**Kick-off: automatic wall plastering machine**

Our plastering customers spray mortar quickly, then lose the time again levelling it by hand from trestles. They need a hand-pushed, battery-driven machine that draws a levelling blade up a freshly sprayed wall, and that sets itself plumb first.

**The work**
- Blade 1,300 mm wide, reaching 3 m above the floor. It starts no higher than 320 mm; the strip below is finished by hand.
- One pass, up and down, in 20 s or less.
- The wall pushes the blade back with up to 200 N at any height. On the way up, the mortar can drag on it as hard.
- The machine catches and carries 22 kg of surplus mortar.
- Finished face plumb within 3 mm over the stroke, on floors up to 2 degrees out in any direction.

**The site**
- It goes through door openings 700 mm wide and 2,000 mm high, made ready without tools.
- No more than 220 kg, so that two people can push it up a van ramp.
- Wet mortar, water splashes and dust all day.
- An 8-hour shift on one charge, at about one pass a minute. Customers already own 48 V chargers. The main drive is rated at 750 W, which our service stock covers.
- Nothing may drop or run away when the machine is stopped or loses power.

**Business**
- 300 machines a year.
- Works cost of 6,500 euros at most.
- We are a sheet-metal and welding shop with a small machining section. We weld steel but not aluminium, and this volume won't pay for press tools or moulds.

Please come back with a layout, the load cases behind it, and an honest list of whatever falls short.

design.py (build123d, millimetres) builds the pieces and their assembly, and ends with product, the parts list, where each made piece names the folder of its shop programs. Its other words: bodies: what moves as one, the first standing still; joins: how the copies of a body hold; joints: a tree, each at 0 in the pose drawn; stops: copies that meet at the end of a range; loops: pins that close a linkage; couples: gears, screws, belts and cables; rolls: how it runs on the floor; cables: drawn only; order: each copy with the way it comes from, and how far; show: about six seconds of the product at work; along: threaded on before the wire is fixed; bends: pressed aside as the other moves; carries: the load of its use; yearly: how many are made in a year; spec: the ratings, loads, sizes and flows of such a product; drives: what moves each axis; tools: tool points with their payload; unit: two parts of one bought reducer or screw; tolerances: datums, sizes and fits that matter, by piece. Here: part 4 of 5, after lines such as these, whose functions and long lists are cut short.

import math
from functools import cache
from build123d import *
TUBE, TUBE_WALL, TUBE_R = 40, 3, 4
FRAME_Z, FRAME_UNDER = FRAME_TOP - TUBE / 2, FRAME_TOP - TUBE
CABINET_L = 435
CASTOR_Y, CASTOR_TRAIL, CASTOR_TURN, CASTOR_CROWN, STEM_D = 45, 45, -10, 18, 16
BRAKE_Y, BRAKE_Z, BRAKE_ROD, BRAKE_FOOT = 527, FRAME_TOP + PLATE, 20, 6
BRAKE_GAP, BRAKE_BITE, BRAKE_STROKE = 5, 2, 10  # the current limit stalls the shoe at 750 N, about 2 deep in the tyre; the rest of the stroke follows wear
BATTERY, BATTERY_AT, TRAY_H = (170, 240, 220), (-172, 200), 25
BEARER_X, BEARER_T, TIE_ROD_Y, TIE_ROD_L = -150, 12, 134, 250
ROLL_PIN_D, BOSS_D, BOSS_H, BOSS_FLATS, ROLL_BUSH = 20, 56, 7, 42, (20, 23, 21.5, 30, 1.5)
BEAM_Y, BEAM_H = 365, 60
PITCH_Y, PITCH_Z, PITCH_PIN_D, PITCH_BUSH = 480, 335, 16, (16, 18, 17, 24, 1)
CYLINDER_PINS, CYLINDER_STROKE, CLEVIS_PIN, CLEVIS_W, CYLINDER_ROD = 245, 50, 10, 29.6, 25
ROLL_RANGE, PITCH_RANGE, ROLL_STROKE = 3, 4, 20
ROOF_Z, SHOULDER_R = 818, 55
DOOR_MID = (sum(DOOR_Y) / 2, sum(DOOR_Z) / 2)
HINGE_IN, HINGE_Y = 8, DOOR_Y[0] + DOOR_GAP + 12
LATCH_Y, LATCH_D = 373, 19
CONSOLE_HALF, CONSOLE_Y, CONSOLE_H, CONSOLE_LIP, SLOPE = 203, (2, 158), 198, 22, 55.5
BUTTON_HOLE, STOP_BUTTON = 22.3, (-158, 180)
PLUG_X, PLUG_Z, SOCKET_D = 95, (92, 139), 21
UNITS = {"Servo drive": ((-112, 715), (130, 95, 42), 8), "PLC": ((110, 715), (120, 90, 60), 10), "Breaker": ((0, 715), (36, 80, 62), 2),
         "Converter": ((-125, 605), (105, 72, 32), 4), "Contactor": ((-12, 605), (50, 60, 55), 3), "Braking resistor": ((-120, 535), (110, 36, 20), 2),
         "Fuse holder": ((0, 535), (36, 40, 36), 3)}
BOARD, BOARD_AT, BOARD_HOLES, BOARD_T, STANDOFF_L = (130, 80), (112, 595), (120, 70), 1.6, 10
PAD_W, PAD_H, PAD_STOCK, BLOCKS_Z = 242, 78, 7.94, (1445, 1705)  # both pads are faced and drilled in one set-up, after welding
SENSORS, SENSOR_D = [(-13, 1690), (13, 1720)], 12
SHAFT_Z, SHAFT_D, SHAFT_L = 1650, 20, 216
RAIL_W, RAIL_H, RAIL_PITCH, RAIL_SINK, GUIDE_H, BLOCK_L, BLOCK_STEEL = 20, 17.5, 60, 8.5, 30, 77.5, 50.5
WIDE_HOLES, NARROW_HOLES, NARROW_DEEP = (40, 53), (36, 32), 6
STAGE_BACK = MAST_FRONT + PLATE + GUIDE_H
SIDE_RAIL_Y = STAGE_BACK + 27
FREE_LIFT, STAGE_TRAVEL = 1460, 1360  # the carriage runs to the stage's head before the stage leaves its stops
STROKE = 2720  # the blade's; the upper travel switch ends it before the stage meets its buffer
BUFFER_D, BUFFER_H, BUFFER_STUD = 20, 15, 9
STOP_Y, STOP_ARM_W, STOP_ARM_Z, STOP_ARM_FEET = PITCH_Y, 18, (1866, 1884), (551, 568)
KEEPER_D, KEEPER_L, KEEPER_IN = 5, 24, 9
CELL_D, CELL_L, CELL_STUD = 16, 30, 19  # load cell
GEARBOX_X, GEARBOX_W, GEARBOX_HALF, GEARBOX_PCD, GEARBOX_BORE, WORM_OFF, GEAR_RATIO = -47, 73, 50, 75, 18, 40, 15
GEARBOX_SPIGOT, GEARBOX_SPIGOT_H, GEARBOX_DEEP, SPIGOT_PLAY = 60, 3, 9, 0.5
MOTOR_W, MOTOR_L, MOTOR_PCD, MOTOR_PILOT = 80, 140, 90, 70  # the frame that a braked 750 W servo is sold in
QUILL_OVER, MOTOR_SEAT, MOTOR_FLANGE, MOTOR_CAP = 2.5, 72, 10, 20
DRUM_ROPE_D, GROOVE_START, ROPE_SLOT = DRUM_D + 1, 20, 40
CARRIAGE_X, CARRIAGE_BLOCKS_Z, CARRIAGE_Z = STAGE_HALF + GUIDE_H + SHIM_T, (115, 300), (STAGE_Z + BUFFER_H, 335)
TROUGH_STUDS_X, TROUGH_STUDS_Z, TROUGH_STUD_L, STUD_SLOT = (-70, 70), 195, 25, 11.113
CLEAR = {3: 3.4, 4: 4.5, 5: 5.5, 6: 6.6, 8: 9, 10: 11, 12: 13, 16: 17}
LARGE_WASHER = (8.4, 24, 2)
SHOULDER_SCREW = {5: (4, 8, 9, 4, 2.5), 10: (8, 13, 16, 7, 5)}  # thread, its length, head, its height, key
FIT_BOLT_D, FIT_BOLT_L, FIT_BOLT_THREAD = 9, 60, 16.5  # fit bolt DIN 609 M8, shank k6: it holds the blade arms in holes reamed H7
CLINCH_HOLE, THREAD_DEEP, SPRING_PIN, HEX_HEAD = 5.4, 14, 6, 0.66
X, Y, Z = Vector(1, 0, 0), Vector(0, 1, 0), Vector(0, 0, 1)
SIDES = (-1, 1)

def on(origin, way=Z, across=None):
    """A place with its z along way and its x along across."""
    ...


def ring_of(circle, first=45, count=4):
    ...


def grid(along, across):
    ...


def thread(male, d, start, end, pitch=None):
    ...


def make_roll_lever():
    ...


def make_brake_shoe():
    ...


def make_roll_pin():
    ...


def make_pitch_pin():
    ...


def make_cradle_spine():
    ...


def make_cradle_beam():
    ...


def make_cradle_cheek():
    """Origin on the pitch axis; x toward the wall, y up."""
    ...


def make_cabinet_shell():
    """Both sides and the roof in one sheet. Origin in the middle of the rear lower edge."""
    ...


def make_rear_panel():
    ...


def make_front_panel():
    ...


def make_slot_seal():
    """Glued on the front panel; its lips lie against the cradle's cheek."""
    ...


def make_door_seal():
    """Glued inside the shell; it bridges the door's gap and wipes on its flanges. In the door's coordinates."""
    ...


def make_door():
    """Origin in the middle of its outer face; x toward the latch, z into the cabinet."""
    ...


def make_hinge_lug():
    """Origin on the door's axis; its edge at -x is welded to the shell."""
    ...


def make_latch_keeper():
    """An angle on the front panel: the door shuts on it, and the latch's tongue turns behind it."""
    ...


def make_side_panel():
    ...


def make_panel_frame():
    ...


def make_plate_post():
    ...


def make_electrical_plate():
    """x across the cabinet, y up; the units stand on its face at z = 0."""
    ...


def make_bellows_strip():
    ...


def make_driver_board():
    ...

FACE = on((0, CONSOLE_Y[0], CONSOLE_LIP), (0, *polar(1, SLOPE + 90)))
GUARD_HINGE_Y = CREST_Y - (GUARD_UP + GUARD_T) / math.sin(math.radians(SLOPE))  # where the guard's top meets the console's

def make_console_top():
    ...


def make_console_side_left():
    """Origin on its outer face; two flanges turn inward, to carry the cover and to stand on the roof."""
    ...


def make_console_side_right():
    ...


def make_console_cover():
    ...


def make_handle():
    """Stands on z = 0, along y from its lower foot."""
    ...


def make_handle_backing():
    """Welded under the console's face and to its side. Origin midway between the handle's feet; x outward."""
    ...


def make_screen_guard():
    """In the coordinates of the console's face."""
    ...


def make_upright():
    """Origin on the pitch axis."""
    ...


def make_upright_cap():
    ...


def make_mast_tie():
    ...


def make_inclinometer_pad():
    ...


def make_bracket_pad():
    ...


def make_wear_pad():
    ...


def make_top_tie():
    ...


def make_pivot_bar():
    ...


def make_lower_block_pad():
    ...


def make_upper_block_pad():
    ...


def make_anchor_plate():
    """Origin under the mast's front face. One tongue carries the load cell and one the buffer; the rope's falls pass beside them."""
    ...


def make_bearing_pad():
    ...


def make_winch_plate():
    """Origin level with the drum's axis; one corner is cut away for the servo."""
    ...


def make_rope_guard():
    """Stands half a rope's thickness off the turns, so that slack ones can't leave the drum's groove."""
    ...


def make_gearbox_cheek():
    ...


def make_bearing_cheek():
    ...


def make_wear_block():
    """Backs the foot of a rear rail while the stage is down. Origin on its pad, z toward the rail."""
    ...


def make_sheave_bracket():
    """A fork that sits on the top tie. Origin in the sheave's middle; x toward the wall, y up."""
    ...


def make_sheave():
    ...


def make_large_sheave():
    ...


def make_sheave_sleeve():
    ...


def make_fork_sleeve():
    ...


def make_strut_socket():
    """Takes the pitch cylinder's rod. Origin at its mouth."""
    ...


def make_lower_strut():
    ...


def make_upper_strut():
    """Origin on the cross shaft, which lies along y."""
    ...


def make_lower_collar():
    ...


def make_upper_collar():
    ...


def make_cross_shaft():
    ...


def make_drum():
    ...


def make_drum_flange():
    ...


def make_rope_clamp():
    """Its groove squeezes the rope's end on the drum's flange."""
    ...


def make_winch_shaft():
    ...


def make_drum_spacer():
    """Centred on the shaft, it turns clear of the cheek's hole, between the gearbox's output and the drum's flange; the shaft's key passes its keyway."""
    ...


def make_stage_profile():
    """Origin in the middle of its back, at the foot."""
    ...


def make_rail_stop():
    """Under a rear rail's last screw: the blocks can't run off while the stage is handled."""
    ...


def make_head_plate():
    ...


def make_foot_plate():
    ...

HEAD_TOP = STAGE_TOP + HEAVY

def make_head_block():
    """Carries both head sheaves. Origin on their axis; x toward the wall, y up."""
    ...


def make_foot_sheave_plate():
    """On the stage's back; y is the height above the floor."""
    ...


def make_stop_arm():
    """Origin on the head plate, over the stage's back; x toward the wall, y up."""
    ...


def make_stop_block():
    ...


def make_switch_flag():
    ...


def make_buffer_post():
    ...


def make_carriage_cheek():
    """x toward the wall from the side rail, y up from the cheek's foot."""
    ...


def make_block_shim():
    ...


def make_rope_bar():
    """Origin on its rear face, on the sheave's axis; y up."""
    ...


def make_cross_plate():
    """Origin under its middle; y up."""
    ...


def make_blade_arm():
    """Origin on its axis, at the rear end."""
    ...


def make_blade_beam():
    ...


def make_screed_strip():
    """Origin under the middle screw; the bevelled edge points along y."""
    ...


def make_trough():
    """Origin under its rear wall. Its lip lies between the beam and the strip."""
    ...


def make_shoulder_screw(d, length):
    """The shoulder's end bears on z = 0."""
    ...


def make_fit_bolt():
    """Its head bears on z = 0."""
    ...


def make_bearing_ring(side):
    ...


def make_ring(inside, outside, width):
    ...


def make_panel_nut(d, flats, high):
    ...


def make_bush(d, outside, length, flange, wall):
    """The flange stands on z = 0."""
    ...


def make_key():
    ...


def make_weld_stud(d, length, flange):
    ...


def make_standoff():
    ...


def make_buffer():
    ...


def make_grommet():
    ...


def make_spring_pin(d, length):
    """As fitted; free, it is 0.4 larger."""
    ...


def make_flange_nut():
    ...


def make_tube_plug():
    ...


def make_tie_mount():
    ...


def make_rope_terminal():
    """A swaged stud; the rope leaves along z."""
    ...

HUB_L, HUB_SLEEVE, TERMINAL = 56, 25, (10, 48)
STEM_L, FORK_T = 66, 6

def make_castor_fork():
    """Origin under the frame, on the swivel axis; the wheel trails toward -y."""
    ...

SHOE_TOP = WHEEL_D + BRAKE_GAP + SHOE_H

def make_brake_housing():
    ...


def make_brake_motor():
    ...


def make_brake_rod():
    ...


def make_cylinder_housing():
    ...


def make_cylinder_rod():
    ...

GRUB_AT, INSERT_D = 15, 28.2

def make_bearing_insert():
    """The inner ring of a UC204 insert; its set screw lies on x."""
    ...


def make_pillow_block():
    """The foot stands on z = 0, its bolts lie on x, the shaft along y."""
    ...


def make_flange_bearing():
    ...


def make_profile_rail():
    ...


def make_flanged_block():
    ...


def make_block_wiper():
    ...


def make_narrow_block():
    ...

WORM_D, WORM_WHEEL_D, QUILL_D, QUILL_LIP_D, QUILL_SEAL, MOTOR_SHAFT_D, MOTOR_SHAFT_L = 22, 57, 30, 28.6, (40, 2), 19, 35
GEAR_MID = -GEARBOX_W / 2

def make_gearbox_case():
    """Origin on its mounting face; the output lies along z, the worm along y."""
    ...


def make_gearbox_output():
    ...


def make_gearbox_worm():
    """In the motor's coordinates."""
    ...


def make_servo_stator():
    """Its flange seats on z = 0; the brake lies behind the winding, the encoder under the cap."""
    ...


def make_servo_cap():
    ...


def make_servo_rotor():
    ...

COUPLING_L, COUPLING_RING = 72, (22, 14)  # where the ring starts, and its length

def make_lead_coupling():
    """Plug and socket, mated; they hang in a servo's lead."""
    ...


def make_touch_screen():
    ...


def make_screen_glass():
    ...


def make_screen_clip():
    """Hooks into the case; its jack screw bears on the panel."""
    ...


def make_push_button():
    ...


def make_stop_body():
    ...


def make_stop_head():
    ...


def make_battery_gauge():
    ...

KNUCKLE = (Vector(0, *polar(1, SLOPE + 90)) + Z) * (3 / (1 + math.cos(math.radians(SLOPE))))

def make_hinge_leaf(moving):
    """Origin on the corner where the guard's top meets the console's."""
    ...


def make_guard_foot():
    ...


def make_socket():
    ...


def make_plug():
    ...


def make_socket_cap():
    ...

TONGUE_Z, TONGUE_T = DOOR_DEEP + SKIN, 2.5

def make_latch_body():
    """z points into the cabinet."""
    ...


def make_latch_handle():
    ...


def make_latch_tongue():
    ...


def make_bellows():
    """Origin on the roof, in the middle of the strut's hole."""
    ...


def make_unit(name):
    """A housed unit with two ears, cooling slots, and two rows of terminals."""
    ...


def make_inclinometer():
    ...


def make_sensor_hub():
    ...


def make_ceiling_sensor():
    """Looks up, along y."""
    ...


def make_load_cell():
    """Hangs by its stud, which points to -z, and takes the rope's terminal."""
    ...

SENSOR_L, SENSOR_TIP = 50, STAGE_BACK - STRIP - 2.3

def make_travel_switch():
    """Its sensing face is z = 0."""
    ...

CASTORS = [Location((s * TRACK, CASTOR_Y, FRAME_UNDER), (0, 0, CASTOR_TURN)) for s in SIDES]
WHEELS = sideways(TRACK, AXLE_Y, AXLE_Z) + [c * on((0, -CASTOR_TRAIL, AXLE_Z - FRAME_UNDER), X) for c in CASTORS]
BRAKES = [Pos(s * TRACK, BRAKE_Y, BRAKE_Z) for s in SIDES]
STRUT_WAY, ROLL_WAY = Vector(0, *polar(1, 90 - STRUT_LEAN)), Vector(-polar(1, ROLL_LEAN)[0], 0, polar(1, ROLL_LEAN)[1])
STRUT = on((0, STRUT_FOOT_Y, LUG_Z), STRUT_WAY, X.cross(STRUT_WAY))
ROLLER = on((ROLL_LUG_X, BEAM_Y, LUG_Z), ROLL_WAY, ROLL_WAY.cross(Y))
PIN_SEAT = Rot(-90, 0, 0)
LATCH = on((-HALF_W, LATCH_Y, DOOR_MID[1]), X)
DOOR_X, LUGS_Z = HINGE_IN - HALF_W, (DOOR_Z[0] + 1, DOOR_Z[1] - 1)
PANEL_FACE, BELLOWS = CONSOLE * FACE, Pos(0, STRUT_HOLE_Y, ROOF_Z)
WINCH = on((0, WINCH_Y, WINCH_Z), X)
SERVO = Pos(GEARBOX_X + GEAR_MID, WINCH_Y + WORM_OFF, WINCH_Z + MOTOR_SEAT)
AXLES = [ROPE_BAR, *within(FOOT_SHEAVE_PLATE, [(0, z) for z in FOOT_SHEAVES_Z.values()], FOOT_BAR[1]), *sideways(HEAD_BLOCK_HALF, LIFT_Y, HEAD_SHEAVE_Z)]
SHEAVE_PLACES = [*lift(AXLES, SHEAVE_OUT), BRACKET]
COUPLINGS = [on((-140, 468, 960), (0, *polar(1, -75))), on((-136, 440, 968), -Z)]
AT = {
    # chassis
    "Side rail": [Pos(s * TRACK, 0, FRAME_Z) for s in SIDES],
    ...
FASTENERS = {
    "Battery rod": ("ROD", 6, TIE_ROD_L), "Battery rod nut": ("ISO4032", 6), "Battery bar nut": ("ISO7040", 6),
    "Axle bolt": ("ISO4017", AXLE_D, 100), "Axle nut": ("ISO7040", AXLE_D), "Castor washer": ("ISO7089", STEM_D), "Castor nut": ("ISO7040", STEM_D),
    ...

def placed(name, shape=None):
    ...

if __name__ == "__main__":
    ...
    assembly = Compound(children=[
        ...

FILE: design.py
        *placed("Castor fork", make_castor_fork()),  # Castor fork
        *placed("Castor washer"),  # Castor washer
        *placed("Castor nut"),  # Castor nut
        *placed("Brake actuator housing", make_brake_housing()),  # Brake actuator housing
        *placed("Brake actuator motor", make_brake_motor()),  # Brake actuator motor
        *placed("Brake actuator rod", make_brake_rod()),  # Brake actuator rod
        *placed("Brake screw"),  # Brake screw
        *placed("Brake shoe", make_brake_shoe()),  # Brake shoe
        *placed("Cradle spine", make_cradle_spine()),  # Cradle spine
        *placed("Cradle beam", make_cradle_beam()),  # Cradle beam
        *placed("Cradle cheek", make_cradle_cheek()),  # Cradle cheek
        *placed("Roll lever", make_roll_lever()),  # Roll lever
        *placed("Roll bush", make_bush(*ROLL_BUSH)),  # Roll bush
        *placed("Roll pin", make_roll_pin()),  # Roll pin
        *placed("Spring pin", make_spring_pin(SPRING_PIN, TUBE)),  # Spring pin
        *placed("Pitch pin", make_pitch_pin()),  # Pitch pin
        *placed("Pitch pin screw"),  # Pitch pin screw
        *placed("Cylinder housing", make_cylinder_housing()),  # Cylinder housing
        *placed("Cylinder rod", make_cylinder_rod()),  # Cylinder rod
        *placed("Clevis screw", make_shoulder_screw(CLEVIS_PIN, 30)),  # Clevis screw
        *placed("Rod eye screw", make_shoulder_screw(CLEVIS_PIN, 25)),  # Rod eye screw
        *placed("Socket screw", make_shoulder_screw(CLEVIS_PIN, 40)),  # Socket screw
        *placed("Clevis nut"),  # Clevis nut
        *placed("Cabinet shell", make_cabinet_shell()),  # Cabinet shell
        *placed("Rear panel", make_rear_panel()),  # Rear panel
        *placed("Front panel", make_front_panel()),  # Front panel
        *placed("Skirt screw"),  # Skirt screw
        *placed("Slot seal", make_slot_seal()),  # Slot seal
        *placed("Door", make_door()),  # Door
        *placed("Door seal", make_door_seal()),  # Door seal
        *placed("Hinge lug", make_hinge_lug()),  # Hinge lug
        *placed("Hinge washer"),  # Hinge washer
        *placed("Hinge screw, thread lock", make_shoulder_screw(5, 6)),  # Hinge screw, thread lock
        *placed("Latch keeper", make_latch_keeper()),  # Latch keeper
        *placed("Latch body", make_latch_body()),  # Latch body
        *placed("Latch handle", make_latch_handle()),  # Latch handle
        *placed("Latch tongue", make_latch_tongue()),  # Latch tongue
        *placed("Latch nut", make_panel_nut(LATCH_D, 22, 4)),  # Latch nut
        *placed("Latch screw, thread lock"),  # Latch screw, thread lock
        *placed("Latch washer"),  # Latch washer
        *placed("Side panel", make_side_panel()),  # Side panel
        *placed("Panel frame", make_panel_frame()),  # Panel frame
        *placed("Panel stud", make_weld_stud(4, 10, 5.5)),  # Panel stud
        *placed("Panel nut", make_flange_nut()),  # Panel nut
        *placed("Grommet", make_grommet()),  # Grommet
        *placed("Relief mount", make_tie_mount()),  # Relief mount
        *placed("Bellows", make_bellows()),  # Bellows
        *placed("Bellows strip", make_bellows_strip()),  # Bellows strip
        *placed("Bellows screw"),  # Bellows screw
        *placed("Roof clinch nut"),  # Roof clinch nut
        *placed("Plate post", make_plate_post()),  # Plate post
        *placed("Electrical plate", make_electrical_plate()),  # Electrical plate
        *placed("Plate screw"),  # Plate screw
        *placed("Servo drive", make_unit("Servo drive")),  # Servo drive
        *placed("PLC", make_unit("PLC")),  # PLC
        *placed("Breaker", make_unit("Breaker")),  # Breaker
        *placed("Converter", make_unit("Converter")),  # Converter
        *placed("Contactor", make_unit("Contactor")),  # Contactor
        *placed("Braking resistor", make_unit("Braking resistor")),  # Braking resistor
        *placed("Fuse holder", make_unit("Fuse holder")),  # Fuse holder
        *placed("Unit screw"),  # Unit screw
        *placed("Plate clinch nut"),  # Plate clinch nut
        *placed("Driver board", make_driver_board()),  # Driver board
        *placed("Board standoff", make_standoff()),  # Board standoff
        *placed("Board screw"),  # Board screw
        *placed("Console top", make_console_top()),  # Console top
        *placed("Console side left", make_console_side_left()),  # Console side left
        *placed("Console side right", make_console_side_right()),  # Console side right
        *placed("Console cover", make_console_cover()),  # Console cover
        *placed("Console clinch nut"),  # Console clinch nut
        *placed("Console screw"),  # Console screw
        *placed("Cover screw"),  # Cover screw
        *placed("Handle", make_handle()),  # Handle
        *placed("Handle washer"),  # Handle washer
        *placed("Handle screw"),  # Handle screw
        *placed("Handle backing", make_handle_backing()),  # Handle backing
        *placed("Touch screen", make_touch_screen()),  # Touch screen
        *placed("Screen glass", make_screen_glass()),  # Screen glass
        *placed("Screen clip", make_screen_clip()),  # Screen clip
        *placed("Power button", make_push_button()),  # Power button
        *placed("Push button", make_push_button()),  # Push button
        *placed("Emergency stop body", make_stop_body()),  # Emergency stop body
        *placed("Emergency stop head", make_stop_head()),  # Emergency stop head
        *placed("Button nut", make_panel_nut(22, 25, 3)),  # Button nut
        *placed("Battery gauge", make_battery_gauge()),  # Battery gauge
        *placed("Screen guard", make_screen_guard()),  # Screen guard
        *placed("Guard foot", make_guard_foot()),  # Guard foot
        *placed("Fixed hinge leaf", make_hinge_leaf(False)),  # Fixed hinge leaf
        *placed("Moving hinge leaf", make_hinge_leaf(True)),  # Moving hinge leaf
        *placed("Leaf screw"),  # Leaf screw
        *placed("Leaf nut"),  # Leaf nut
        *placed("Guard screw"),  # Guard screw
        *placed("Guard nut"),  # Guard nut
        *placed("Socket", make_socket()),  # Socket
        *placed("Charge socket", make_socket()),  # Charge socket
        *placed("Socket nut", make_panel_nut(SOCKET_D, 26, 4)),  # Socket nut
        *placed("Plug", make_plug()),  # Plug
        *placed("Socket cap", make_socket_cap()),  # Socket cap
        *placed("Upright", make_upright()),  # Upright
        *placed("Upright cap", make_upright_cap()),  # Upright cap
        *placed("Mast tie", make_mast_tie()),  # Mast tie
        *placed("Top tie", make_top_tie()),  # Top tie
        *placed("Pivot bar", make_pivot_bar()),  # Pivot bar
        *placed("Pitch bush", make_bush(*PITCH_BUSH)),  # Pitch bush
        *placed("Lower block pad", make_lower_block_pad()),  # Lower block pad
        *placed("Upper block pad", make_upper_block_pad()),  # Upper block pad
        *placed("Anchor plate", make_anchor_plate()),  # Anchor plate
        *placed("Bearing pad", make_bearing_pad()),  # Bearing pad
        *placed("Winch plate", make_winch_plate()),  # Winch plate
        *placed("Rope guard", make_rope_guard()),  # Rope guard
        *placed("Rope guard screw"),  # Rope guard screw
        *placed("Gearbox cheek", make_gearbox_cheek()),  # Gearbox cheek
        *placed("Bearing cheek", make_bearing_cheek()),  # Bearing cheek
        *placed("Wear block", make_wear_block()),  # Wear block
        *placed("Wear pad", make_wear_pad()),  # Wear pad
        *placed("Wear block screw, thread lock"),  # Wear block screw, thread lock
        *placed("Sheave bracket", make_sheave_bracket()),  # Sheave bracket
        *placed("Bracket bolt"),  # Bracket bolt
        *placed("Bracket pad", make_bracket_pad()),  # Bracket pad
        *placed("Fork sleeve", make_fork_sleeve()),  # Fork sleeve
        *placed("Fork screw", make_shoulder_screw(CLEVIS_PIN, 30)),  # Fork screw
        *placed("Fork nut"),  # Fork nut
        *placed("Large sheave", make_large_sheave()),  # Large sheave
        *placed("Sheave", make_sheave()),  # Sheave
        *placed("Sheave sleeve", make_sheave_sleeve()),  # Sheave sleeve
        *placed("Sheave bearing inner", make_bearing_ring(-1)),  # Sheave bearing inner
        *placed("Sheave bearing outer", make_bearing_ring(1)),  # Sheave bearing outer
        *placed("Sheave washer"),  # Sheave washer
        *placed("Foot sheave screw, thread lock"),  # Foot sheave screw, thread lock
        *placed("Sheave screw, thread lock"),  # Sheave screw, thread lock
        *placed("Rope keeper", make_spring_pin(KEEPER_D, KEEPER_L)),  # Rope keeper
        *placed("Rope terminal", make_rope_terminal()),  # Rope terminal
        *placed("Terminal lock nut"),  # Terminal lock nut
        *placed("Load cell", make_load_cell()),  # Load cell
        *placed("Load cell nut"),  # Load cell nut
        *placed("Rubber buffer", make_buffer()),  # Rubber buffer
        *placed("Inclinometer", make_inclinometer()),  # Inclinometer
        *placed("Inclinometer pad", make_inclinometer_pad()),  # Inclinometer pad
        *placed("Inclinometer screw"),  # Inclinometer screw
        *placed("Travel switch", make_travel_switch()),  # Travel switch
        *placed("Switch nut", make_panel_nut(SENSOR_D, 17, 4)),  # Switch nut
        *placed("Sensor hub", make_sensor_hub()),  # Sensor hub
        *placed("Hub screw"),  # Hub screw
        *placed("Tie mount", make_tie_mount()),  # Tie mount
        *placed("Strut socket", make_strut_socket()),  # Strut socket
        *placed("Lower strut", make_lower_strut()),  # Lower strut
        *placed("Lower collar", make_lower_collar()),  # Lower collar
        *placed("Upper collar", make_upper_collar()),  # Upper collar
        *placed("Collar screw"),  # Collar screw
        *placed("Upper strut", make_upper_strut()),  # Upper strut
        *placed("Strut plug", make_tube_plug()),  # Strut plug
        *placed("Cross shaft", make_cross_shaft()),  # Cross shaft
        *placed("Pillow block", make_pillow_block()),  # Pillow block
        *placed("Pillow block insert", make_bearing_insert()),  # Pillow block insert
        *placed("Pillow washer"),  # Pillow washer
        *placed("Pillow bolt"),  # Pillow bolt
        *placed("Insert set screw"),  # Insert set screw
        *placed("Gearbox case", make_gearbox_case()),  # Gearbox case
        *placed("Gearbox output", make_gearbox_output()),  # Gearbox output
        *placed("Gearbox worm", make_gearbox_worm()),  # Gearbox worm
        *placed("Gearbox seal", make_ring(QUILL_LIP_D, *QUILL_SEAL)),  # Gearbox seal
        *placed("Gearbox screw"),  # Gearbox screw
        *placed("Servo stator", make_servo_stator()),  # Servo stator
        *placed("Servo cap", make_servo_cap()),  # Servo cap
        *placed("Servo rotor", make_servo_rotor()),  # Servo rotor
        *placed("Servo screw"),  # Servo screw
        *placed("Lead coupling", make_lead_coupling()),  # Lead coupling
        *placed("Coupling ring", make_ring(18, 25, COUPLING_RING[1])),  # Coupling ring
        *placed("Drum", make_drum()),  # Drum
        *placed("Drum flange", make_drum_flange()),  # Drum flange
        *placed("Drum screw, thread lock"),  # Drum screw, thread lock
        *placed("Rope clamp", make_rope_clamp()),  # Rope clamp
        *placed("Clamp screw, thread lock"),  # Clamp screw, thread lock
        *placed("Winch shaft", make_winch_shaft()),  # Winch shaft
        *placed("Drum spacer", make_drum_spacer()),  # Drum spacer
        *placed("Shaft key", make_key()),  # Shaft key
        *placed("Shaft washer", make_ring(CLEAR[6], 26, 3)),  # Shaft washer
        *placed("Shaft screw, thread lock"),  # Shaft screw, thread lock
        *placed("Flange bearing", make_flange_bearing()),  # Flange bearing
        *placed("Flange bearing insert", make_bearing_insert()),  # Flange bearing insert
        *placed("Flange bearing screw"),  # Flange bearing screw
        *placed("Stage profile", make_stage_profile()),  # Stage profile
        *placed("Rear rail", make_profile_rail()),  # Rear rail
        *placed("Side guide rail", make_profile_rail()),  # Side guide rail
        *placed("Rail screw"),  # Rail screw
        *placed("Rail stop", make_rail_stop()),  # Rail stop
        *placed("Rail stop screw"),  # Rail stop screw
        *placed("Mast guide block", make_flanged_block()),  # Mast guide block
        *placed("Block wiper", make_block_wiper()),  # Block wiper
        *placed("Mast block screw"),  # Mast block screw
        *placed("Head plate", make_head_plate()),  # Head plate
        *placed("Foot plate", make_foot_plate()),  # Foot plate
        *placed("Port screw"),  # Port screw
        *placed("Head block", make_head_block()),  # Head block
        *placed("Ceiling sensor", make_ceiling_sensor()),  # Ceiling sensor
        *placed("Ceiling sensor screw"),  # Ceiling sensor screw
        *placed("Stop arm", make_stop_arm()),  # Stop arm
        *placed("Head screw"),  # Head screw
        *placed("Stop screw"),  # Stop screw
        *placed("Stop screw nut"),  # Stop screw nut
        *placed("Buffer post", make_buffer_post()),  # Buffer post
        *placed("Post screw"),  # Post screw
        *placed("Foot sheave plate", make_foot_sheave_plate()),  # Foot sheave plate
        *placed("Foot sheave bolt, thread lock"),  # Foot sheave bolt, thread lock
        *placed("Stop block", make_stop_block()),  # Stop block
        *placed("Stop block screw"),  # Stop block screw
        *placed("Switch flag", make_switch_flag()),  # Switch flag
        *placed("Flag screw"),  # Flag screw
        *placed("Carriage block", make_narrow_block()),  # Carriage block
        *placed("Block shim", make_block_shim()),  # Block shim
        *placed("Carriage cheek", make_carriage_cheek()),  # Carriage cheek
        *placed("Carriage block screw"),  # Carriage block screw
        *placed("Carriage screw"),  # Carriage screw
        *placed("Rope bar", make_rope_bar()),  # Rope bar
        *placed("Cross plate", make_cross_plate()),  # Cross plate
        *placed("Blade arm", make_blade_arm()),  # Blade arm
        *placed("Arm bolt", make_fit_bolt()),  # Arm bolt
        *placed("Arm nut"),  # Arm nut
        *placed("Blade beam", make_blade_beam()),  # Blade beam
        *placed("Arm dowel"),  # Arm dowel
        *placed("Beam stud, thread lock"),  # Beam stud, thread lock
        *placed("Trough", make_trough()),  # Trough
        *placed("Trough stud", make_weld_stud(8, TROUGH_STUD_L, 9)),  # Trough stud
        *placed("Wing nut washer", make_ring(*LARGE_WASHER)),  # Wing nut washer
        *placed("Wing nut"),  # Wing nut
        *placed("Screed strip", make_screed_strip()),  # Screed strip
        *placed("Strip screw"),  # Strip screw
    ])


# ================================================================ the product
def copies(*names):
    """Every copy of these pieces; a name that ends in a number is one copy."""
    return [c for name in names for c in ([f"{name}-{k + 1}" for k in range(len(AT[name]))] if name in AT else [name])]


def some(numbers, *names):
    return [f"{name}-{k}" for name in names for k in numbers]


def listed(vector):
    return [round(v, 5) for v in Vector(vector)]


def axis_of(place):
    return Plane(place).z_dir


def place_of(copy):
    name, _, number = copy.rpartition("-")
    return AT[name][int(number) - 1]


def put(way, travel, *names):
    return [{"put": copies(*names), "from": listed(way), "travel": travel}]


def axial(*names, travel=None, sense=1):
    """Steps that bring copies in along their own axes; those that come the same way go in together."""
    steps = []
    for name in names:
        ways = {}
        for copy in copies(name):
            ways.setdefault(tuple(listed(axis_of(place_of(copy)) * sense)), []).append(copy)
        size = FASTENERS.get(copy.rpartition("-")[0], ())
        steps += [{"put": group, "from": list(way), "travel": travel or (size[2] + 4 if len(size) > 2 else 22)} for way, group in ways.items()]
    return steps


def by_way_of(name, *moves, **more):
    """A piece that comes round a corner: its moves, from its place outward."""
    return [{"put": [copy], "path": [listed(axis_of(place_of(copy)) * move if isinstance(move, int) else move) for move in moves], **more} for copy in copies(name)]


def first(*names):
    return [{"put": copies(*names)}]


def group(name, steps, way, travel):
    return [{"group": name, "steps": steps}, {"put": ["@" + name], "from": listed(way), "travel": travel}]


def joined(how, one, *others):
    return [[a, b, how] for a in copies(one) for b in copies(*others)]


def paired(how, ones, others):
    return [[a, b, how] for a, b in zip(copies(*ones), copies(*others))]


def hinge(name, parent, body, place, **more):
    return {"name": name, "type": "hinge", "on": parent, "moves": body, "at": listed(place.position), "axis": listed(axis_of(place)), **more}


def slide(name, parent, body, place, low, high, **more):
    return {**hinge(name, parent, body, place, **more), "type": "slide", "range": [low, high]}


STEEL, DEEP_DRAWN, ALLOY, SHAFT_STEEL = "mild steel S235", "steel DC01", "aluminium 6061-T6", "steel C45"
BLACK, YELLOW = "#1c1c1e paint", "#f6c400 paint"
MADE = [
    (STEEL, BLACK, "Side rail, Rail cap, Cross member, Battery bearer, Castor boss, Brake pad, Wheel cheek, Side upstand, Rear upstand, Floor pan, Cylinder lug, Battery tray, Battery bar, Cradle spine, Cradle beam, Cradle cheek, Roll lever, "
                   "Upright, Upright cap, Mast tie, Top tie, Inclinometer pad, Bracket pad, Wear pad, Pivot bar, Lower block pad, Upper block pad, Anchor plate, Bearing pad, Winch plate, Gearbox cheek, Bearing cheek, "
                   "Strut socket, Lower strut, Lower collar, Upper collar, Upper strut, Buffer post"),
    (DEEP_DRAWN, YELLOW, "Cabinet shell, Rear panel, Front panel, Door, Latch keeper, Side panel, Panel frame, Console top, Console side left, Console side right, Console cover, Trough"),
    (STEEL, YELLOW, "Hinge lug, Plate post, Handle backing"),
    (DEEP_DRAWN, BLACK, "Bellows strip"),
    ("galvanised steel DX51D", "zinc steel", "Electrical plate"),
    (STEEL, "zinc steel", "Drum, Drum flange, Drum spacer, Rope clamp, Foot sheave plate, Switch flag"),
    (SHAFT_STEEL, "zinc steel", "Brake shoe, Pitch pin, Cross shaft, Winch shaft, Sheave, Large sheave, Sheave sleeve, Fork sleeve"),
    ("wear steel 450 HB", "#34343a paint", "Screed strip"),
    ("stainless steel 304", "stainless steel", "Roll pin, Handle, Block shim"),
    (ALLOY, "aluminium", "Sheave bracket, Head plate, Foot plate, Head block, Stop arm, Stop block, Rail stop, Carriage cheek, Rope bar, Cross plate, Blade arm"),
    ("aluminium 6063-T6", "aluminium", "Stage profile, Blade beam"),
    ("acetal (POM)", "white plastic", "Wear block, Rope guard"),
    ("rubber EPDM", "black rubber", "Slot seal"),
    ("foam", "black rubber", "Door seal"),
    ("PC", "clear", "Screen guard"),
    ("FR4", "green", "Driver board"),
]


def bought(what, material, finish, grams, *threads, **more):
    return {"bought": what, "material": material, "finish": finish, "grams": grams, **({"threads": list(threads)} if threads else {}), **more}


def tapped_at(d, points, way, depth):
    return [thread(False, d, p, listed(Vector(p) + way * depth)) for p in points]


WHEEL = "wheel 200 x 46, polyurethane on aluminium, ball bearings, bore 12, 400 kg"
CASTOR = "swivel castor fork for a 200 wheel, M16 stem, 400 kg"
BRAKE = "electric push-rod actuator 24 V, 750 N, 10 mm/s, self-locking, with end switches"
CYLINDER = "electric linear actuator 24 V, 2000 N, 8 mm/s, stroke 50, self-locking, with adjustable end switches"
PILLOW, FLANGE_UNIT = "pillow block UCPH204, shaft 20, 70 high, bolts 95 apart", "oval flange bearing unit UCFL204, shaft 20, bolts 90 apart"
WIDE_GUIDE, NARROW_GUIDE = "profile rail and carriage 20, flanged, 1780 long, 17.8 kN", "profile rail and carriage 20, standard, 1780 long, 17.8 kN"
REDUCER = "worm gearbox size 40, 15:1, 31 N m at 2800 rpm, hollow shaft 18, input for an 80 mm servo"
SERVO_MOTOR = "brushless servo motor 48 V 750 W, 2.4 N m, 3000 rpm, with encoder and 2.4 N m spring brake"
HMI, E_STOP = "touch screen 7 inch, 24 V 8 W, with mounting clips", "latching mushroom stop switch 22 mm, 30 mm red head, twist release, 2 NC"
CAM_LATCH, BUTT_HINGE = "flush cam latch, 88 x 28, quarter turn", "stainless hinge 40 long"
COUPLING = "in-line circular cable plug and socket, keyed, IP67, 25 A"
INSERT_THREAD = thread(False, 6, (SHAFT_D / 2, 0, GRUB_AT), (INSERT_D / 2, 0, GRUB_AT))
BOUGHT = {
    "Battery": bought("lithium iron phosphate battery 48 V 32 Ah, with protection board, thermistor and an inlet for its on-off button", "lithium cells in an ABS case", "#20304a plastic", 15000),
    "Pole cap": bought("insulating rubber cap for a 22 mm pole", "rubber", "black rubber", 4),
    "Cheek plug": bought("snap-in hole plug 25, head 48", "PA6", "black plastic", 8),
    "Wheel centre": bought(WHEEL, "aluminium", "aluminium", 1300), "Wheel tread": bought(WHEEL, "polyurethane rubber", "#f28a1c plastic", 480),
    "Wheel bearings": bought(WHEEL, "bearing steel", "steel", 280),
    "Castor stem": bought(CASTOR, "steel", "blackened steel", 380, thread(True, STEM_D, (0, 0, 20), (0, 0, STEM_L))), "Castor fork": bought(CASTOR, "steel", BLACK, 1400),
    "Brake actuator housing": bought(BRAKE, "aluminium", BLACK, 900), "Brake actuator motor": bought(BRAKE, "steel", "zinc steel", 330),
    "Brake actuator rod": bought(BRAKE, "stainless steel", "chrome", 350, thread(True, 10, (0, 0, SHOE_TOP - BRAKE_Z), (0, 0, SHOE_TOP - BRAKE_Z - 13))),
    "Roll bush": bought("flanged composite bush 20 x 23 x 21.5, flange 30", "mild steel strip with sintered bronze and PTFE lining", "tin-plated steel", 20),
    "Pitch bush": bought("flanged composite bush 16 x 18 x 17, flange 24", "mild steel strip with sintered bronze and PTFE lining", "tin-plated steel", 8),
    "Cylinder housing": bought(CYLINDER, "aluminium and zinc", "aluminium", 1700), "Cylinder rod": bought(CYLINDER, "stainless steel", "chrome", 500),
    **{name: bought(f"shoulder screw {d} x {length}, M{SHOULDER_SCREW[d][0]}, ISO 7379, 12.9", "alloy steel 12.9", "blackened steel", grams, thread(True, SHOULDER_SCREW[d][0], (0, 0, 0), (0, 0, -SHOULDER_SCREW[d][1])))
       for name, d, length, grams in (("Clevis screw", 10, 30, 33), ("Fork screw", 10, 30, 33), ("Rod eye screw", 10, 25, 30), ("Socket screw", 10, 40, 39), ("Hinge screw, thread lock", 5, 6, 3))},
    "Arm bolt": bought(f"hexagon fit bolt DIN 609 M8 x {FIT_BOLT_L}, shank {FIT_BOLT_D} k6, 8.8", "steel", "blackened steel", 34, thread(True, 8, (0, 0, FIT_BOLT_THREAD - FIT_BOLT_L), (0, 0, -FIT_BOLT_L))),
    "Latch body": bought(CAM_LATCH, "zinc", "chrome", 60, thread(True, LATCH_D, (0, 0, 1), (0, 0, 14), 1)), "Latch nut": bought("panel nut M19 x 1", "steel", "zinc steel", 6, thread(False, LATCH_D, (0, 0, 0), (0, 0, 4), 1)),
    "Latch handle": bought(CAM_LATCH, "zinc", "chrome", 32, thread(False, 4, (0, 0, TONGUE_Z + TONGUE_T), (0, 0, TONGUE_Z + TONGUE_T - 11))), "Latch tongue": bought("latch tongue 44 x 18, square hole 7", "steel", "zinc steel", 13),
    "Panel stud": bought("weld stud M4 x 10, ISO 13918 PT, steel 4.8, copper plated", "steel", "copper", 1, thread(True, 4, (0, 0, 1.5), (0, 0, 10))),
    "Trough stud": bought("weld stud M8 x 25, ISO 13918 PT, steel 4.8, copper plated", "steel", "copper", 8, thread(True, 8, (0, 0, 2), (0, 0, TROUGH_STUD_L))),
    "Panel nut": bought("hexagon nut with flange M4, 10 across, class 8", "steel", "zinc steel", 1.5, thread(False, 4, (0, 0, 0), (0, 0, 4.6))),
    "Spring pin": bought("slotted spring pin 6 x 40, heavy duty", "spring steel", "blackened steel", 5.3),
    "Rope keeper": bought("slotted spring pin 5 x 24, heavy duty", "spring steel", "blackened steel", 2.2),
    "Grommet": bought("rubber grommet, hole 30, bore 24", "rubber", "black rubber", 3),
    "Bellows": bought("tapered rubber bellows for 40 square tube, with flange", "rubber", "black rubber", 125),
    "Servo drive": bought("servo drive 48 V, 20 A rated, 60 A peak, with brake output", "aluminium", "black paint", 750),
    "PLC": bought("PLC 24 V 6 W, 14 inputs, 10 outputs, 2 analogue inputs, RS-485", "ABS", "light grey plastic", 450),
    "Breaker": bought("DC circuit breaker and isolator, 2 poles, 40 A", "PA6", "white plastic", 220),
    "Converter": bought("DC converter 48 V to 24 V, 15 A, fused", "aluminium", "aluminium", 520),
    "Contactor": bought("DC contactor, 2 poles, 50 A, coil 24 V with diode", "PA6", "dark grey plastic", 330),
    "Braking resistor": bought("braking resistor 5 ohm 150 W, aluminium housed", "aluminium", "aluminium", 190),
    "Fuse holder": bought("fuse holder 3 ways, with blade fuses 58 V, two of 10 A and one of 2 A, and a cover", "PA6", "black plastic", 45),
    "Board standoff": bought("hexagon standoff M3 x 10, male and female", "brass", "brass", 2, thread(True, 3, (0, 0, 0), (0, 0, -6)), thread(False, 3, (0, 0, STANDOFF_L), (0, 0, STANDOFF_L - 7))),
    "Touch screen": bought(HMI, "ABS", "#26262a plastic", 560), "Screen glass": bought(HMI, "glass", "#5d6468 plastic", 40), "Screen clip": bought(HMI, "steel", "zinc steel", 6),
    **{name: bought(f"flush stainless button switch 22 mm, {action}, 5 A", "stainless steel", "stainless steel", 30, thread(True, 22, (0, 0, -1), (0, 0, -18), 1))
       for name, action in (("Power button", "latching"), ("Push button", "momentary"))},
    "Emergency stop body": bought(E_STOP, "PA6", "chrome", 42, thread(True, 22, (0, 0, -1), (0, 0, -18), 1)), "Emergency stop head": bought(E_STOP, "PA6", "red plastic", 9),
    "Button nut": bought("panel nut M22 x 1", "brass", "nickel", 5, thread(False, 22, (0, 0, 0), (0, 0, 3), 1)),
    "Battery gauge": bought("battery gauge 48 V, snap-in, 56 x 25", "ABS", "black plastic", 22),
    "Guard foot": bought("self-adhesive rubber bumper 8 x 7", "rubber", "grey rubber", 0.3),
    "Fixed hinge leaf": bought(BUTT_HINGE, "stainless steel", "stainless steel", 20), "Moving hinge leaf": bought(BUTT_HINGE, "stainless steel", "stainless steel", 12),
    **{name: bought(f"circular panel socket 21 mm, keyed, IP68, {poles}", "PA6", "black plastic", 16, thread(True, SOCKET_D, (0, 0, -1), (0, 0, -16), 1), thread(True, 22, (0, 0, 4), (0, 0, 14), 1))
       for name, poles in (("Socket", "7 poles"), ("Charge socket", "2 poles, 30 A"))},
    "Socket nut": bought("panel nut M21 x 1", "PA6", "black plastic", 2, thread(False, SOCKET_D, (0, 0, 0), (0, 0, 4), 1)),
    "Plug": bought("circular cable plug 21 mm, keyed, IP68, 7 poles", "PA6", "#1f3f8f plastic", 28, thread(False, 22, (0, 0, 4), (0, 0, 14), 1)),
    "Socket cap": bought("dust cap for a 21 mm circular socket", "PA6", "black plastic", 5, thread(False, 22, (0, 0, 4), (0, 0, 14), 1)),
    "Sensor hub": bought("sensor distributor 24 V, four M8 ports and a trunk lead", "PA6", "black plastic", 52),
    "Ceiling sensor": bought("photoelectric distance switch 24 V, 20 to 100 mm, set to 40, NC", "ABS", "black plastic", 20),
    "Sheave bearing inner": {"bought": "BEARING 6001"}, "Sheave bearing outer": {"bought": "BEARING 6001"},  # 2RS: a rubber seal on each side
    "Load cell": bought("in-line tension force sensor 2 kN, M6 ends, 24 V, 4 to 20 mA, IP67", "stainless steel", "stainless steel", 45,
                        thread(True, 6, (0, 0, -1), (0, 0, -CELL_STUD)), thread(False, 6, (0, 0, CELL_L), (0, 0, CELL_L - TERMINAL[0] - 2))),
    "Rope terminal": bought("swage stud M6 for 3 mm steel rope", "stainless steel", "stainless steel", 16, thread(True, 6, (0, 0, 8), (0, 0, -TERMINAL[0]))),
    "Rubber buffer": bought("rubber buffer 20 x 15, one M6 stud", "rubber", "black rubber", 12, thread(True, 6, (0, 0, 0), (0, 0, -BUFFER_STUD))),
    "Inclinometer": bought("two-axis inclinometer 24 V, 0.01 degree, RS-485", "aluminium", "black paint", 120),
    "Travel switch": bought("inductive limit switch M12, 24 V, 4 mm, NC", "brass", "nickel", 25, thread(True, SENSOR_D, (0, 0, 0), (0, 0, -SENSOR_L), 1)),
    "Switch nut": bought("panel nut M12 x 1", "brass", "nickel", 4, thread(False, SENSOR_D, (0, 0, 0), (0, 0, 4), 1)),
    **{name: bought("self-adhesive cable tie mount 19 x 19", "PA6", "white plastic", 1) for name in ("Tie mount", "Relief mount")},
    "Strut plug": bought("ribbed tube plug 40 x 40", "HDPE", "black plastic", 7),
    "Pillow block": bought(PILLOW, "cast iron", "#66754f paint", 850), "Pillow block insert": bought(PILLOW, "bearing steel", "bright steel", 100, INSERT_THREAD),
    "Flange bearing": bought(FLANGE_UNIT, "cast iron", "#66754f paint", 380), "Flange bearing insert": bought(FLANGE_UNIT, "bearing steel", "bright steel", 100, INSERT_THREAD),
    "Gearbox case": bought(REDUCER, "aluminium", "aluminium", 1600, *tapped_at(6, [(x, y, 0) for x, y in ring_of(GEARBOX_PCD)], -Z, GEARBOX_DEEP),
                           *tapped_at(6, [(WORM_OFF + x, MOTOR_SEAT, GEAR_MID + z) for x, z in ring_of(MOTOR_PCD)], -Y, 12)),
    "Gearbox output": bought(REDUCER, "bronze on steel", "steel", 580), "Gearbox worm": bought(REDUCER, "steel", "steel", 330), "Gearbox seal": bought(REDUCER, "rubber NBR", "black rubber", 2),
    "Servo stator": bought(SERVO_MOTOR, "aluminium and steel", "aluminium", 2000), "Servo cap": bought(SERVO_MOTOR, "PA6", "black plastic", 180), "Servo rotor": bought(SERVO_MOTOR, "steel", "steel", 850),
    "Lead coupling": bought(COUPLING, "PA6", "black plastic", 40), "Coupling ring": bought(COUPLING, "brass", "nickel", 20),
    "Shaft key": bought("parallel key DIN6885 A 6 x 6 x 40, steel C45", "steel C45", "steel", 11),
    "Wing nut washer": bought("large or penny washer ISO7093 M8, 24 x 2, zinc steel", "steel", "zinc steel", 6),
    "Shaft washer": bought("retaining washer 6.6 x 26 x 3", "steel", "zinc steel", 12),
    "Rear rail": bought(WIDE_GUIDE, "bearing steel", "ground steel", 3930), "Block wiper": bought(WIDE_GUIDE, "acetal", "#1f6f5c plastic", 12),
    "Mast guide block": bought(WIDE_GUIDE, "bearing steel", "ground steel", 376, *tapped_at(6, [(x, y, GUIDE_H) for x, y in grid(*WIDE_HOLES)], -Z, 10)),
    "Side guide rail": bought(NARROW_GUIDE, "bearing steel", "ground steel", 3930),
    "Carriage block": bought(NARROW_GUIDE, "bearing steel", "ground steel", 300, *tapped_at(5, [(x, y, GUIDE_H) for x, y in grid(*NARROW_HOLES)], -Z, NARROW_DEEP)),
}
BLACK_SCREWS = ("Stop screw", "Carriage screw", "Rail screw", "Rail stop screw", "Wear block screw, thread lock", "Bracket bolt", "Collar screw", "Brake screw")
PIECES = {
    **{name: {"folder": name.lower().replace(" ", "_"), "material": material, "finish": finish} for material, finish, names in MADE for name in names.split(", ")},
    **BOUGHT,
    **{name: {"bought": f"{kind} {'M' * (kind != 'ISO2338')}{'x'.join(map(str, sizes))}", "finish": "blackened steel" if name in BLACK_SCREWS else "white plastic" if kind == "NYLON" else "zinc steel"}
       for name, (kind, *sizes) in FASTENERS.items()},
}
PIECES["Battery bearer"]["threads"] = tapped_at(6, [(0, BATTERY_AT[1] + s * TIE_ROD_Y - CABINET_L / 2, 0) for s in SIDES], -Z, BEARER_T)
PIECES["Stop arm"]["threads"] = tapped_at(8, [(STOP_Y - STAGE_BACK, STOP_ARM_Z[1] - HEAD_TOP, 0)], -Y, STOP_ARM_Z[1] - STOP_ARM_Z[0])

AXLE_PARTS = ("Sheave sleeve", "Sheave bearing inner", "Sheave washer")
SHEAVES = {"carriage sheave": "carriage", "lower foot sheave": "stage", "upper foot sheave": "stage", "left head sheave": "stage", "right head sheave": "stage", "mast sheave": "mast"}
SHEAVE_COPIES = copies("Large sheave", "Sheave")
WHEEL_NAMES = ("front left wheel", "front right wheel", "rear left wheel", "rear right wheel")
COUPLING_NAMES = ("power coupling", "encoder coupling")
BODIES = {
    "chassis": copies("Side rail"),
    **{name: some([k], "Wheel centre", "Wheel tread") for k, name in enumerate(WHEEL_NAMES, 1)},
    **{f"{side} castor": some([k], "Castor fork") + some([k + 2], "Wheel bearings", "Axle bolt", "Axle nut") for k, side in enumerate(("left", "right"), 1)},
    **{f"{side} brake": some([k], "Brake actuator rod", "Brake shoe") for k, side in enumerate(("left", "right"), 1)},
    "door": copies("Door", "Latch body", "Latch nut"),
    "latch": copies("Latch handle", "Latch tongue", "Latch washer", "Latch screw, thread lock"),
    "guard": copies("Screen guard", "Moving hinge leaf", "Guard screw", "Guard nut"),
    "stop button": copies("Emergency stop head"),
    "cradle": copies("Cradle spine", "Cradle beam", "Cradle cheek", "Roll lever", "Cylinder lug-2", "Roll bush", "Pitch pin", "Pitch pin screw"),
    "pitch cylinder": some([1], "Cylinder housing", "Clevis screw", "Clevis nut"),
    "roll cylinder": some([2], "Cylinder housing", "Clevis screw", "Clevis nut"),
    "roll rod": copies("Cylinder rod-2", "Rod eye screw", "Clevis nut-3"),
    "strut": copies("Cylinder rod-1", "Socket screw", "Clevis nut-4", "Strut socket", "Lower strut", "Lower collar", "Upper collar", "Collar screw", "Upper strut", "Strut plug",
                    "Cross shaft", "Spring pin-3", "Pillow block insert", *some([1, 2], "Insert set screw")),
    "mast": copies("Upright", "Upright cap", "Mast tie", "Top tie", "Inclinometer pad", "Wear pad", "Pivot bar", "Pitch bush", "Lower block pad", "Upper block pad", "Anchor plate", "Bearing pad", "Winch plate",
                   "Gearbox cheek", "Bearing cheek", "Wear block", "Wear block screw, thread lock", "Sheave bracket", "Bracket bolt", "Bracket pad", "Inclinometer", "Inclinometer screw", "Travel switch",
                   "Switch nut", "Sensor hub", "Hub screw", "Tie mount", "Pillow block", "Pillow washer", "Pillow bolt", "Gearbox case", "Gearbox screw", "Servo stator", "Servo cap", "Servo screw", "Flange bearing",
                   "Flange bearing screw", "Mast guide block", "Block wiper", "Mast block screw", "Gearbox seal", "Rope guard", "Rope guard screw",
                   "Fork sleeve", "Fork screw", "Fork nut", "Sheave bearing inner-6", "Rope keeper-7", "Load cell", "Load cell nut", "Rope terminal", "Terminal lock nut", *some([1, 2, 3], "Rubber buffer")),
    "drum": copies("Drum", "Drum flange", "Drum screw, thread lock", "Rope clamp", "Clamp screw, thread lock", "Winch shaft", "Drum spacer", "Shaft key", "Shaft washer", "Shaft screw, thread lock", "Gearbox output",
                   "Flange bearing insert", "Insert set screw-3"),
    "servo rotor": copies("Servo rotor", "Gearbox worm"),
    **{name: some([k], "Lead coupling", "Coupling ring") for k, name in enumerate(COUPLING_NAMES, 1)},
    "stage": copies("Stage profile", "Rear rail", "Side guide rail", "Rail screw", "Head plate", "Foot plate", "Port screw", "Head block", "Stop arm", "Head screw", "Stop screw", "Stop screw nut",
                    "Buffer post", "Post screw", "Foot sheave plate", "Foot sheave bolt, thread lock", "Stop block", "Stop block screw", "Switch flag", "Flag screw", "Ceiling sensor", "Ceiling sensor screw",
                    "Rail stop", "Rail stop screw", "Foot sheave screw, thread lock", *some([2, 3], "Sheave screw, thread lock"), *some([2, 3, 4, 5], *AXLE_PARTS),
                    *some([3, 4, 5, 6], "Rope keeper"), *some([4, 5, 6, 7], "Rubber buffer")),
    **{name: [wheel, ring] for name, wheel, ring in zip(SHEAVES, SHEAVE_COPIES, copies("Sheave bearing outer"))},
    "carriage": copies("Carriage block", "Block shim", "Carriage cheek", "Carriage block screw", "Carriage screw", "Rope bar", "Cross plate", "Blade arm", "Arm bolt", "Arm nut", "Arm dowel",
                       "Blade beam", "Beam stud, thread lock", "Trough", "Trough stud", "Wing nut washer", "Wing nut", "Screed strip", "Strip screw",
                       *some([1], *AXLE_PARTS, "Sheave screw, thread lock"), *some([1, 2], "Rope keeper")),
}

# Frames are MIG welded, the cabinet and console TIG stitch welded; all are coated afterwards.
JOINS = [
    *joined("weld", "Side rail", "Cross member"), *joined("weld", "Battery bearer", "Cross member"), *joined("weld", "Rear upstand", "Cross member-1"), *joined("weld", "Floor pan", "Side rail", "Cross member"),
    *paired("weld", ["Rail cap", "Wheel cheek", "Side upstand", "Castor boss", "Brake pad"], ["Side rail"] * 7), *joined("weld", "Cylinder lug-1", "Side rail-2"), *joined("weld", "Battery tray", "Side rail-1", "Battery bearer"),
    *joined("weld", "Cradle beam", "Cradle spine", "Cradle cheek", "Roll lever"), *joined("weld", "Cylinder lug-2", "Cradle spine"),
    *joined("weld", "Cabinet shell", "Rear panel", "Front panel", "Hinge lug", "Panel frame"), *joined("weld", "Rear panel", "Plate post"), *joined("weld", "Front panel", "Latch keeper"),
    *joined("weld", "Side panel", "Panel stud"), *joined("weld", "Console top", "Console side left", "Console side right", "Handle backing"),
    *paired("weld", ["Handle backing"], ["Console side left", "Console side right"]), *joined("weld", "Top tie", "Bracket pad"), *joined("weld", "Upright-2", "Inclinometer pad"),
    *joined("weld", "Upright", "Mast tie", "Top tie", "Pivot bar", "Lower block pad", "Upper block pad", "Winch plate"), *paired("weld", ["Upright cap", "Bearing pad", "Wear pad"], ["Upright"] * 3),
    *joined("weld", "Upper block pad", "Anchor plate"), *joined("weld", "Winch plate", "Gearbox cheek", "Bearing cheek"),
    *joined("weld", "Lower strut", "Strut socket", "Lower collar"), *joined("weld", "Upper strut", "Upper collar"), *joined("weld", "Trough", "Trough stud"),
    *joined("press", "Cradle spine", "Roll bush"), *joined("press", "Pivot bar", "Pitch bush"), *joined("press", "Upper strut", "Strut plug"),
    *paired("press", ["Spring pin"] * 2, ["Cross member", "Upper strut", "Roll pin", "Cross shaft"]), *paired("press", SHEAVE_COPIES, ["Sheave bearing outer"]),
    *paired("press", ["Rope keeper"], ["Rope bar"] * 2 + ["Foot sheave plate"] * 2 + ["Head block"] * 2 + ["Sheave bracket"]), *paired("press", ["Arm dowel"], ["Blade arm"]),

    *joined("press", "Battery", "Pole cap"), *joined("glue", "Front panel", "Slot seal"), *joined("glue", "Cabinet shell", "Door seal"),
    *joined("press", "Cabinet shell", "Roof clinch nut"), *joined("press", "Electrical plate", "Plate clinch nut"),
    *paired("press", ["Console clinch nut"], (["Console side left"] * 2 + ["Console side right"] * 2) * 2),
    # These come screwed together from their makers
    *paired("press", ["Brake actuator motor"], ["Brake actuator housing"]), *paired("press", ["Block wiper"], some([1, 1, 2, 2, 3, 3, 4, 4], "Mast guide block")),
    *joined("snap", "Console top", "Battery gauge"), *paired("snap", ["Cheek plug"], some([3, 4], "Wheel cheek")), *joined("glue", "Console top", "Guard foot"),
    # Cable ties hold the leads to the mounts; they are left undrawn
    *paired("glue", ["Tie mount"], ["Mast tie-4", "Mast tie-4", "Upright-2", "Upright-2", "Upright-1", "Upright-1", "Lower block pad"]),
    *paired("glue", ["Relief mount"], ["Cabinet shell"] + ["Front panel"] * 3),
]

ROPE_PER_DEGREE = math.pi * DRUM_ROPE_D / 360
# The servo gives 2.4 N m x 15 at 84 % efficiency, within the gearbox's 31 N m; its drive is set to 3.2 N m and 2250 rpm at most.
DRUM_RATED, DRUM_PEAK, DRUM_SPEED, FALLS = 30, 40, 2250 * 6 / GEAR_RATIO, 2
HOIST = {"by": ["Servo stator-1", "Servo rotor-1"], "speed": round(DRUM_SPEED * ROPE_PER_DEGREE / FALLS), "brake": True,
         **{word: round(FALLS * 2000 * torque / DRUM_ROPE_D, -1) for word, torque in (("rated", DRUM_RATED), ("peak", DRUM_PEAK))}}
CYLINDER_FORCE, CYLINDER_PEAK = 2000, 2300  # at 2.5 A, and at the driver board's limit of 2.9 A
PITCH_ARM = (Vector(0, PITCH_Y, PITCH_Z) - STRUT.position).cross(STRUT_WAY).length
ROLL_ARM = (Vector(0, BEAM_Y, FRAME_Z) - ROLLER.position).cross(ROLL_WAY).length
JOINTS = [
    hinge("level", "chassis", "cradle", on((0, BEAM_Y, FRAME_Z), Y), range=[-ROLL_RANGE, ROLL_RANGE]),
    hinge("pitch", "cradle", "mast", on((0, PITCH_Y, PITCH_Z), X), range=[-PITCH_RANGE, PITCH_RANGE]),
    # The rope hoists the carriage's sheave. Carriage and stage have no drive or lock of their own: they rise with it, and sink by their weight when it is paid out.
    slide("hoist", "mast", "carriage sheave", Pos(SHEAVE_PLACES[0].position), 0, STROKE),
    slide("extend", "mast", "stage", Pos(0, STAGE_BACK, BLOCKS_Z[0]), 0, STAGE_TRAVEL, after={"lift": FREE_LIFT}, holds_by="load"),
    slide("lift", "stage", "carriage", Pos(0, SIDE_RAIL_Y, CARRIAGE_BLOCKS_Z[0]), 0, FREE_LIFT, after={"extend": 0}, holds_by="load"),
    hinge("drum", "mast", "drum", WINCH),
    hinge("servo rotor", "mast", "servo rotor", SERVO),
    *[hinge(name, parent, name, place) for (name, parent), place in zip(SHEAVES.items(), SHEAVE_PLACES) if parent != "carriage"],
    *[hinge(name, "mast", name, place, slack=True) for name, place in zip(COUPLING_NAMES, COUPLINGS)],  # they hang loose in their leads
    hinge("pitch cylinder foot", "cradle", "pitch cylinder", STRUT * PIN_SEAT),
    slide("pitch cylinder", "pitch cylinder", "strut", STRUT, -CYLINDER_STROKE / 2, CYLINDER_STROKE / 2),
    hinge("roll cylinder foot", "chassis", "roll cylinder", ROLLER * PIN_SEAT),
    slide("roll cylinder", "roll cylinder", "roll rod", ROLLER, -ROLL_STROKE / 2, ROLL_STROKE / 2),  # its end switches are set to this
    *[hinge(f"{side} castor", "chassis", f"{side} castor", place) for side, place in zip(("left", "right"), CASTORS)],
    *[hinge(name, parent, name, place if k else place * Rot(180, 0, 0)) for k, (name, parent, place) in enumerate(zip(WHEEL_NAMES, ("chassis", "chassis", "left castor", "right castor"), WHEELS))],
    *[slide(f"{side} brake", "chassis", f"{side} brake", place * Rot(180, 0, 0), 0, BRAKE_STROKE) for side, place in zip(("left", "right"), BRAKES)],
    hinge("door", "chassis", "door", Pos(DOOR_X, HINGE_Y, DOOR_MID[1]), range=[0, 120], after={"latch": 90}, holds_by=["Latch tongue-1", "Latch keeper-1"]),
    hinge("latch", "door", "latch", LATCH),  # its own stop and detent keep it to a quarter turn
    hinge("guard", "chassis", "guard", on(Vector(0, GUARD_HINGE_Y, ROOF_Z + CONSOLE_H) + KNUCKLE, -X), range=[0, 150], holds_by="hand"),
    slide("stop button", "chassis", "stop button", PANEL_FACE * Pos(*STOP_BUTTON) * Rot(180, 0, 0), 0, 4, holds_by=["Emergency stop head-1", "Emergency stop body-1"]),
]


def sheave_with_bearing(k):
    return first(SHEAVE_COPIES[k - 1]) + put(axis_of(SHEAVE_PLACES[k - 1]), 14, *some([k], "Sheave bearing outer", "Sheave bearing inner"))


def sheave_steps(k, screw, *keepers):
    way = axis_of(AXLES[k - 1])
    return (axial(*some(keepers, "Rope keeper"), travel=12) + group(list(SHEAVES)[k - 1], sheave_with_bearing(k) + put(-way, 14, f"Sheave sleeve-{k}"), way, 20)
            + axial(f"Sheave washer-{k}", screw))


def wheel_steps(k):
    return put(-Z, 210, *some([k], "Wheel centre", "Wheel tread", "Wheel bearings")) + axial(f"Axle bolt-{k}", f"Axle nut-{k}")


FACE_OUT = axis_of(FACE)
BASE_FRAME = (first("Side rail-1") + put(X, 30, "Cross member") + put(Z, 50, "Battery bearer") + put(X, 30, "Side rail-2") + put(-Y, 10, *some([1, 2], "Rail cap")) + put(Y, 10, *some([3, 4], "Rail cap"))
              + put(-Z, 20, *some([1, 2], "Wheel cheek")) + put(-Z, 20, *some([3, 4], "Wheel cheek")) + put(Z, 30, "Cylinder lug-1") + put(Z, 30, "Battery tray") + put(Z, 30, "Side upstand", "Rear upstand")
              + put(Z, 45, "Castor boss") + put(Z, 10, "Brake pad") + put(-Z, 20, "Floor pan"))
CRADLE = first("Cradle spine") + put(Z, 20, "Cylinder lug-2", "Cradle beam") + put(Z, 20, "Roll lever") + put(-X, 20, "Cradle cheek-1") + put(X, 20, "Cradle cheek-2") + axial("Roll bush", travel=25)
CONSOLE_STEPS = (
    first("Console top") + put(-FACE_OUT, 10, "Handle backing") + group("left side", first("Console side left") + axial(*some([1, 2, 5, 6], "Console clinch nut"), travel=6), -X, 30)
    + group("right side", first("Console side right") + axial(*some([3, 4, 7, 8], "Console clinch nut"), travel=6), X, 30)
    + put(FACE_OUT, 20, "Handle") + axial("Handle washer", travel=6) + axial("Handle screw", travel=90) + put(FACE_OUT, 45, "Power button", "Push button") + put(FACE_OUT, 45, "Emergency stop body", "Emergency stop head") + axial("Button nut", travel=42)
    + put(FACE_OUT, 20, "Battery gauge") + put(FACE_OUT, 35, "Touch screen", "Screen glass")
    + put(-Plane(FACE).y_dir, 6, *some([1, 3], "Screen clip")) + put(Plane(FACE).y_dir, 6, *some([2, 4], "Screen clip")) + put(FACE_OUT, 10, "Guard foot")
    + group("guard", first("Screen guard") + put(FACE_OUT, 10, *some([1], "Moving hinge leaf", "Fixed hinge leaf")) + put(FACE_OUT, 10, *some([2], "Moving hinge leaf", "Fixed hinge leaf"))
            + axial("Guard screw", "Guard nut"), Z, 20) + axial("Leaf screw") + axial("Leaf nut", travel=6))
CABINET = (
    first("Cabinet shell") + put(-Z, 530, "Panel frame") + put(X, 20, "Hinge lug") + group("rear panel", first("Rear panel") + put(Y, 20, "Plate post"), -Y, 30)
    + group("front panel", first("Front panel") + put(-Y, 20, "Latch keeper"), Y, 50) + axial("Roof clinch nut", travel=6) + axial("Grommet", "Relief mount", travel=10) + axial("Charge socket", "Socket nut-3", "Socket cap")
    + group("side panel", first("Side panel") + axial("Panel stud"), X, 20) + axial("Panel nut")
    + by_way_of("Door seal", 12, Y * -24, X * 60, Z * -520) + put(Z, 5, "Hinge washer") + group("door", first("Door") + put(-X, 25, "Latch body", "Latch handle") + axial("Latch nut"), -X, 30)
    + [step for name in ("Hinge screw, thread lock", "Latch tongue", "Latch washer", "Latch screw, thread lock") for step in by_way_of(name, 16, X * 40, Z * -500)] + group("console", CONSOLE_STEPS, Z, 30) + axial("Console screw")
    + group("cover", first("Console cover") + axial(*some([1, 2], "Socket", "Socket nut")), Y, 30) + axial("Cover screw")
    + group("electrics", first("Electrical plate") + axial("Plate clinch nut", travel=6) + put(Y, 20, *UNITS) + axial("Unit screw", "Board standoff", "Driver board", "Board screw"), -Z, 500) + axial("Plate screw"))
MAST_FRAME = (
    first("Upright-1") + put(X, 20, "Mast tie", "Top tie") + put(X, 20, "Upright-2") + put(X, 230, "Pivot bar") + put(Z, 10, "Upright cap") + put(-Y, 20, "Bearing pad", "Inclinometer pad", "Winch plate")
    + put(-Y, 20, "Gearbox cheek", "Bearing cheek") + put(Y, 20, "Lower block pad", "Upper block pad", "Wear pad", "Bracket pad") + put(Y, 40, "Anchor plate"))
